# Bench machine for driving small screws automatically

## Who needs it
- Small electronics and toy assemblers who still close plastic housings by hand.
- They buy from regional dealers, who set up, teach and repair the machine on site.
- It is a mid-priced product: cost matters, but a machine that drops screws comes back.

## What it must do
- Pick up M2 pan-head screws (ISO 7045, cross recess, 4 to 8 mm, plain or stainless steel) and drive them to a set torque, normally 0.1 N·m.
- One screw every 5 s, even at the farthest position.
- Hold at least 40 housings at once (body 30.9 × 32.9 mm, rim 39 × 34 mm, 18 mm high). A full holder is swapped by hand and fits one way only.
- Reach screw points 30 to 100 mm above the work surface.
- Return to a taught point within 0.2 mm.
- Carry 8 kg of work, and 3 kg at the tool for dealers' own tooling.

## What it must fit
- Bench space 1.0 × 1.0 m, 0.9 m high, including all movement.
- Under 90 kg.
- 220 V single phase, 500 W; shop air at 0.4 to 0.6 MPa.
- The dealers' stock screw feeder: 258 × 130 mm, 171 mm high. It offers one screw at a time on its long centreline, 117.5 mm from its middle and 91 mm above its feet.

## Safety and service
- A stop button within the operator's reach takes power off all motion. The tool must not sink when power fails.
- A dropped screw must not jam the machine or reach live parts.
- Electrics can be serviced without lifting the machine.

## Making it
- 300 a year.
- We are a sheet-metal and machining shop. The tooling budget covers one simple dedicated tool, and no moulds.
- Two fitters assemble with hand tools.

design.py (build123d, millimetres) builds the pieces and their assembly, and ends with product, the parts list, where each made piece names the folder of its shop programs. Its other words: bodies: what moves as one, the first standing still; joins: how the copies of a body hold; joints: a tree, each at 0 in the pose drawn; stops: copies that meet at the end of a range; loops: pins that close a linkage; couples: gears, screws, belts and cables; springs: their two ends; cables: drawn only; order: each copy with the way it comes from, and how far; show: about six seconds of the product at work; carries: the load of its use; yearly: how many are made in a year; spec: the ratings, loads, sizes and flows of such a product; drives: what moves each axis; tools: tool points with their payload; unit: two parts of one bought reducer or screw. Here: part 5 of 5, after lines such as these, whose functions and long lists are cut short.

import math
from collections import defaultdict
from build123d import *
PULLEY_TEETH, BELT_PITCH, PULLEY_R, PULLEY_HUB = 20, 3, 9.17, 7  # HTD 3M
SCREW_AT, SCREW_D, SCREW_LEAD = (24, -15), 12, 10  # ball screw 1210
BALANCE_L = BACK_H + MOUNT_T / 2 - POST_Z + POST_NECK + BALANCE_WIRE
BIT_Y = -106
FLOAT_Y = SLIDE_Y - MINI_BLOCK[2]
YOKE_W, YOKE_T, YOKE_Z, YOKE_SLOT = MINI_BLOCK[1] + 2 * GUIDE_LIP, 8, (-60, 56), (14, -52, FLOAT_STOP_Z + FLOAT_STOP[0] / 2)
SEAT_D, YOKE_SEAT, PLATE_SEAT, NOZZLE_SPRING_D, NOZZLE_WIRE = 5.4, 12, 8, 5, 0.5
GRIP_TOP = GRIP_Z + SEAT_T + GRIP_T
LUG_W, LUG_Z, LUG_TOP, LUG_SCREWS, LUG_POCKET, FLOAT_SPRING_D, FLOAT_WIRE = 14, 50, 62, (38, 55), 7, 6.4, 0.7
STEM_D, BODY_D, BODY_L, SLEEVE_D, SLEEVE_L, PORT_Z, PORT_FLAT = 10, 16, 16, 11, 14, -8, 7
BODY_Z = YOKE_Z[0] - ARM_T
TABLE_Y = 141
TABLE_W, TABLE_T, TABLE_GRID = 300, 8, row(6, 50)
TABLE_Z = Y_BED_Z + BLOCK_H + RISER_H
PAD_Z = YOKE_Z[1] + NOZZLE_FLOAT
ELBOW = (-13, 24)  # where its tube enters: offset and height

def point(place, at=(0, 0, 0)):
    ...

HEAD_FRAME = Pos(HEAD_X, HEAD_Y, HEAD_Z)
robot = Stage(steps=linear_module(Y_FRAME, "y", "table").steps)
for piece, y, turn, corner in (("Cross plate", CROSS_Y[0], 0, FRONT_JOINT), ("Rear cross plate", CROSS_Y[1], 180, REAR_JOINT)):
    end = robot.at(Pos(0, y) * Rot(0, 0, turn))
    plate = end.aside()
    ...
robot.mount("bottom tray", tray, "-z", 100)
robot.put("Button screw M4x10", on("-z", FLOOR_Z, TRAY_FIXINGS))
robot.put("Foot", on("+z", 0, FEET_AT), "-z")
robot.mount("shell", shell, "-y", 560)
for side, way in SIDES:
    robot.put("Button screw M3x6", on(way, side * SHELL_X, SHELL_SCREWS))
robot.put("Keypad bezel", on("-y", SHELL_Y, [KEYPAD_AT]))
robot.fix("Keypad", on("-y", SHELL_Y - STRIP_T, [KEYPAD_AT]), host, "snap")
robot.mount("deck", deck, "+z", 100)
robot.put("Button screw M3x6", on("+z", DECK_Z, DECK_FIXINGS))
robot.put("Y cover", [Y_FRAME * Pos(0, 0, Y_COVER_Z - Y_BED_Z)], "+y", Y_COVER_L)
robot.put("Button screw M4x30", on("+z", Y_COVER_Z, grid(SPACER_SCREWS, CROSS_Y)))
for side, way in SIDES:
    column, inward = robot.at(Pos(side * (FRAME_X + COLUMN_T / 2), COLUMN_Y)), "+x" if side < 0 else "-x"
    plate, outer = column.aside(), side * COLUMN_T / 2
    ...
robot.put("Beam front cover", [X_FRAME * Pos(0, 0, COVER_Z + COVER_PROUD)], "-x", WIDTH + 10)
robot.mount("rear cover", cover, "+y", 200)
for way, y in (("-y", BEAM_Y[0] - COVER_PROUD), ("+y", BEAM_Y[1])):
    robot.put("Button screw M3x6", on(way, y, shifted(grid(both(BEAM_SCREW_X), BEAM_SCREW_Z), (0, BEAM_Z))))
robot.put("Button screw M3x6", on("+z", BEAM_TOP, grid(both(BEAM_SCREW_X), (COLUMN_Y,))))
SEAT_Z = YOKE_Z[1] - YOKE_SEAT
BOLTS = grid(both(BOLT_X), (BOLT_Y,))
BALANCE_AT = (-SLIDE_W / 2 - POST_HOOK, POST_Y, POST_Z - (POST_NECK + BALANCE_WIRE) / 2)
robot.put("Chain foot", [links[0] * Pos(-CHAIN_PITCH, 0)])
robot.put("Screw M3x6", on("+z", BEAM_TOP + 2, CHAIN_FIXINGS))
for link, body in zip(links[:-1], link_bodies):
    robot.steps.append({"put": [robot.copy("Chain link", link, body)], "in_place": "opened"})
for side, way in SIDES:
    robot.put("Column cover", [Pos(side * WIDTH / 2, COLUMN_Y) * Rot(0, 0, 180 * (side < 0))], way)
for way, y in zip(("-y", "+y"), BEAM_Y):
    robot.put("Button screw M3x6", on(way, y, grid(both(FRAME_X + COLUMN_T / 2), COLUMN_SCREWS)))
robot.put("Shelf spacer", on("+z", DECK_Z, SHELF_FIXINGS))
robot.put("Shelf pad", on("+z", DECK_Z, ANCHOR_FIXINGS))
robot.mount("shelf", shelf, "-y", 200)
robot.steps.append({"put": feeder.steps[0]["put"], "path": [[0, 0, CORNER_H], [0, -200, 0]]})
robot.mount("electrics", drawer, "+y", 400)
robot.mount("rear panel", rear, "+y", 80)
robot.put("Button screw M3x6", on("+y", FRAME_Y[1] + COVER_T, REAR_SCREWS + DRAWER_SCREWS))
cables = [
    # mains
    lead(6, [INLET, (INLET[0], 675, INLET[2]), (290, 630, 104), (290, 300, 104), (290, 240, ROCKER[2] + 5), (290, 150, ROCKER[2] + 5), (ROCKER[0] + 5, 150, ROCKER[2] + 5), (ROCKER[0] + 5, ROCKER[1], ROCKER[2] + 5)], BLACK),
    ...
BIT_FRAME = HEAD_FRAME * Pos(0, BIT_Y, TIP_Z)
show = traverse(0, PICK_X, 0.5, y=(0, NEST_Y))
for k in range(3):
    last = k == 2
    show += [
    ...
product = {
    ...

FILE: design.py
    "couples": [
        *[{"follows": f"{axis} rotor", "drive": axis, "ratio": turn / (PULLEY_TEETH * BELT_PITCH), "between": [f"Belt jaw-{k}", f"Pulley-{k}"], "belt": f"Belt-{k}"} for k, axis, turn in ((1, "y", 360), (2, "x", -360))],
        *[{"follows": f"{axis} idler", "drive": f"{axis} rotor", "between": [f"Idler-{k}", f"Pulley-{k}"], "belt": f"Belt-{k}"} for k, axis in enumerate("yx", 1)],
        {"follows": "z screw", "drive": "z", "ratio": -360 / SCREW_LEAD, "between": ["Ball screw-1", "Ball nut-1"], "unit": True},
        {"follows": "z rotor", "drive": "z screw", "between": ["Z pulley-1", "Screw pulley-1"], "belt": "Z belt-1"},
    ],
    "springs": [
        {"copy": "Balance spring-1", "from": ["slide", point(HEAD_FRAME, BALANCE_AT)], "to": ["carriage", point(HEAD_FRAME * Pos(0, 0, BALANCE_L), BALANCE_AT)]},
        *[{"copy": f"Float spring-{k}", "from": ["driver", point(HEAD_FRAME, (*at, GRIP_TOP))], "to": ["slide", point(HEAD_FRAME, (*at, LUG_Z))]} for k, at in enumerate(BOLTS, 1)],
        {"copy": "Nozzle spring-1", "from": ["nozzle", point(HEAD_FRAME, (0, FLOAT_Y - YOKE_T / 2, SEAT_Z))], "to": ["driver", point(HEAD_FRAME, (0, FLOAT_Y - YOKE_T / 2, PAD_Z + PLATE_SEAT))]},
    ],
    "drives": [
        # 2.2 N m holding and 0.95 N m at 800 rpm, on a pitch radius of 9.55
        {"joint": "x", "by": ["Stepper motor-2", "Stepper rotor-2"], "rated": 100, "peak": 230, "speed": 800},
        {"joint": "y", "by": ["Stepper motor-1", "Stepper rotor-1"], "rated": 100, "peak": 230, "speed": 800},
        # 1.2 N m holding and 0.3 N m at 1800 rpm, on a lead of 10
        {"joint": "z", "by": ["Z motor-1", "Z rotor-1"], "rated": 170, "peak": 600, "speed": 300, "brake": True},
        # an M2 screw is seated in plastic at about 0.1 N m
        {"joint": "spindle", "by": ["Screwdriver-1", "Driver spindle-1"], "rated": 0.15, "peak": 0.35, "speed": 6000},
        {"joint": "escapement", "by": ["Presenter-1", "Escapement-1"], "rated": 0.05, "peak": 0.1, "speed": 180},
    ],
    "tools": [{"on": "Nozzle-1", "at": point(BIT_FRAME), "payload_kg": 3}, {"on": "Table-1", "at": [0, TABLE_Y, TABLE_Z + TABLE_T], "payload_kg": 8}],
    "carries": [{"on": ["Nest plate-1"], "newtons": 80}],
    "cables": cables,
    "order": robot.steps,
    "show": show,
    "spec": {"grams": 70000, "volts": 220, "watts": 500,
             "flows": [{"of": "air", "in": point(BIT_FRAME, (0, 0, 0.7)), "out": point(HEAD_FRAME, (ELBOW[0] - PORT_FLAT, BIT_Y, BODY_Z + PORT_Z + ELBOW[1] - 2))}]},
}
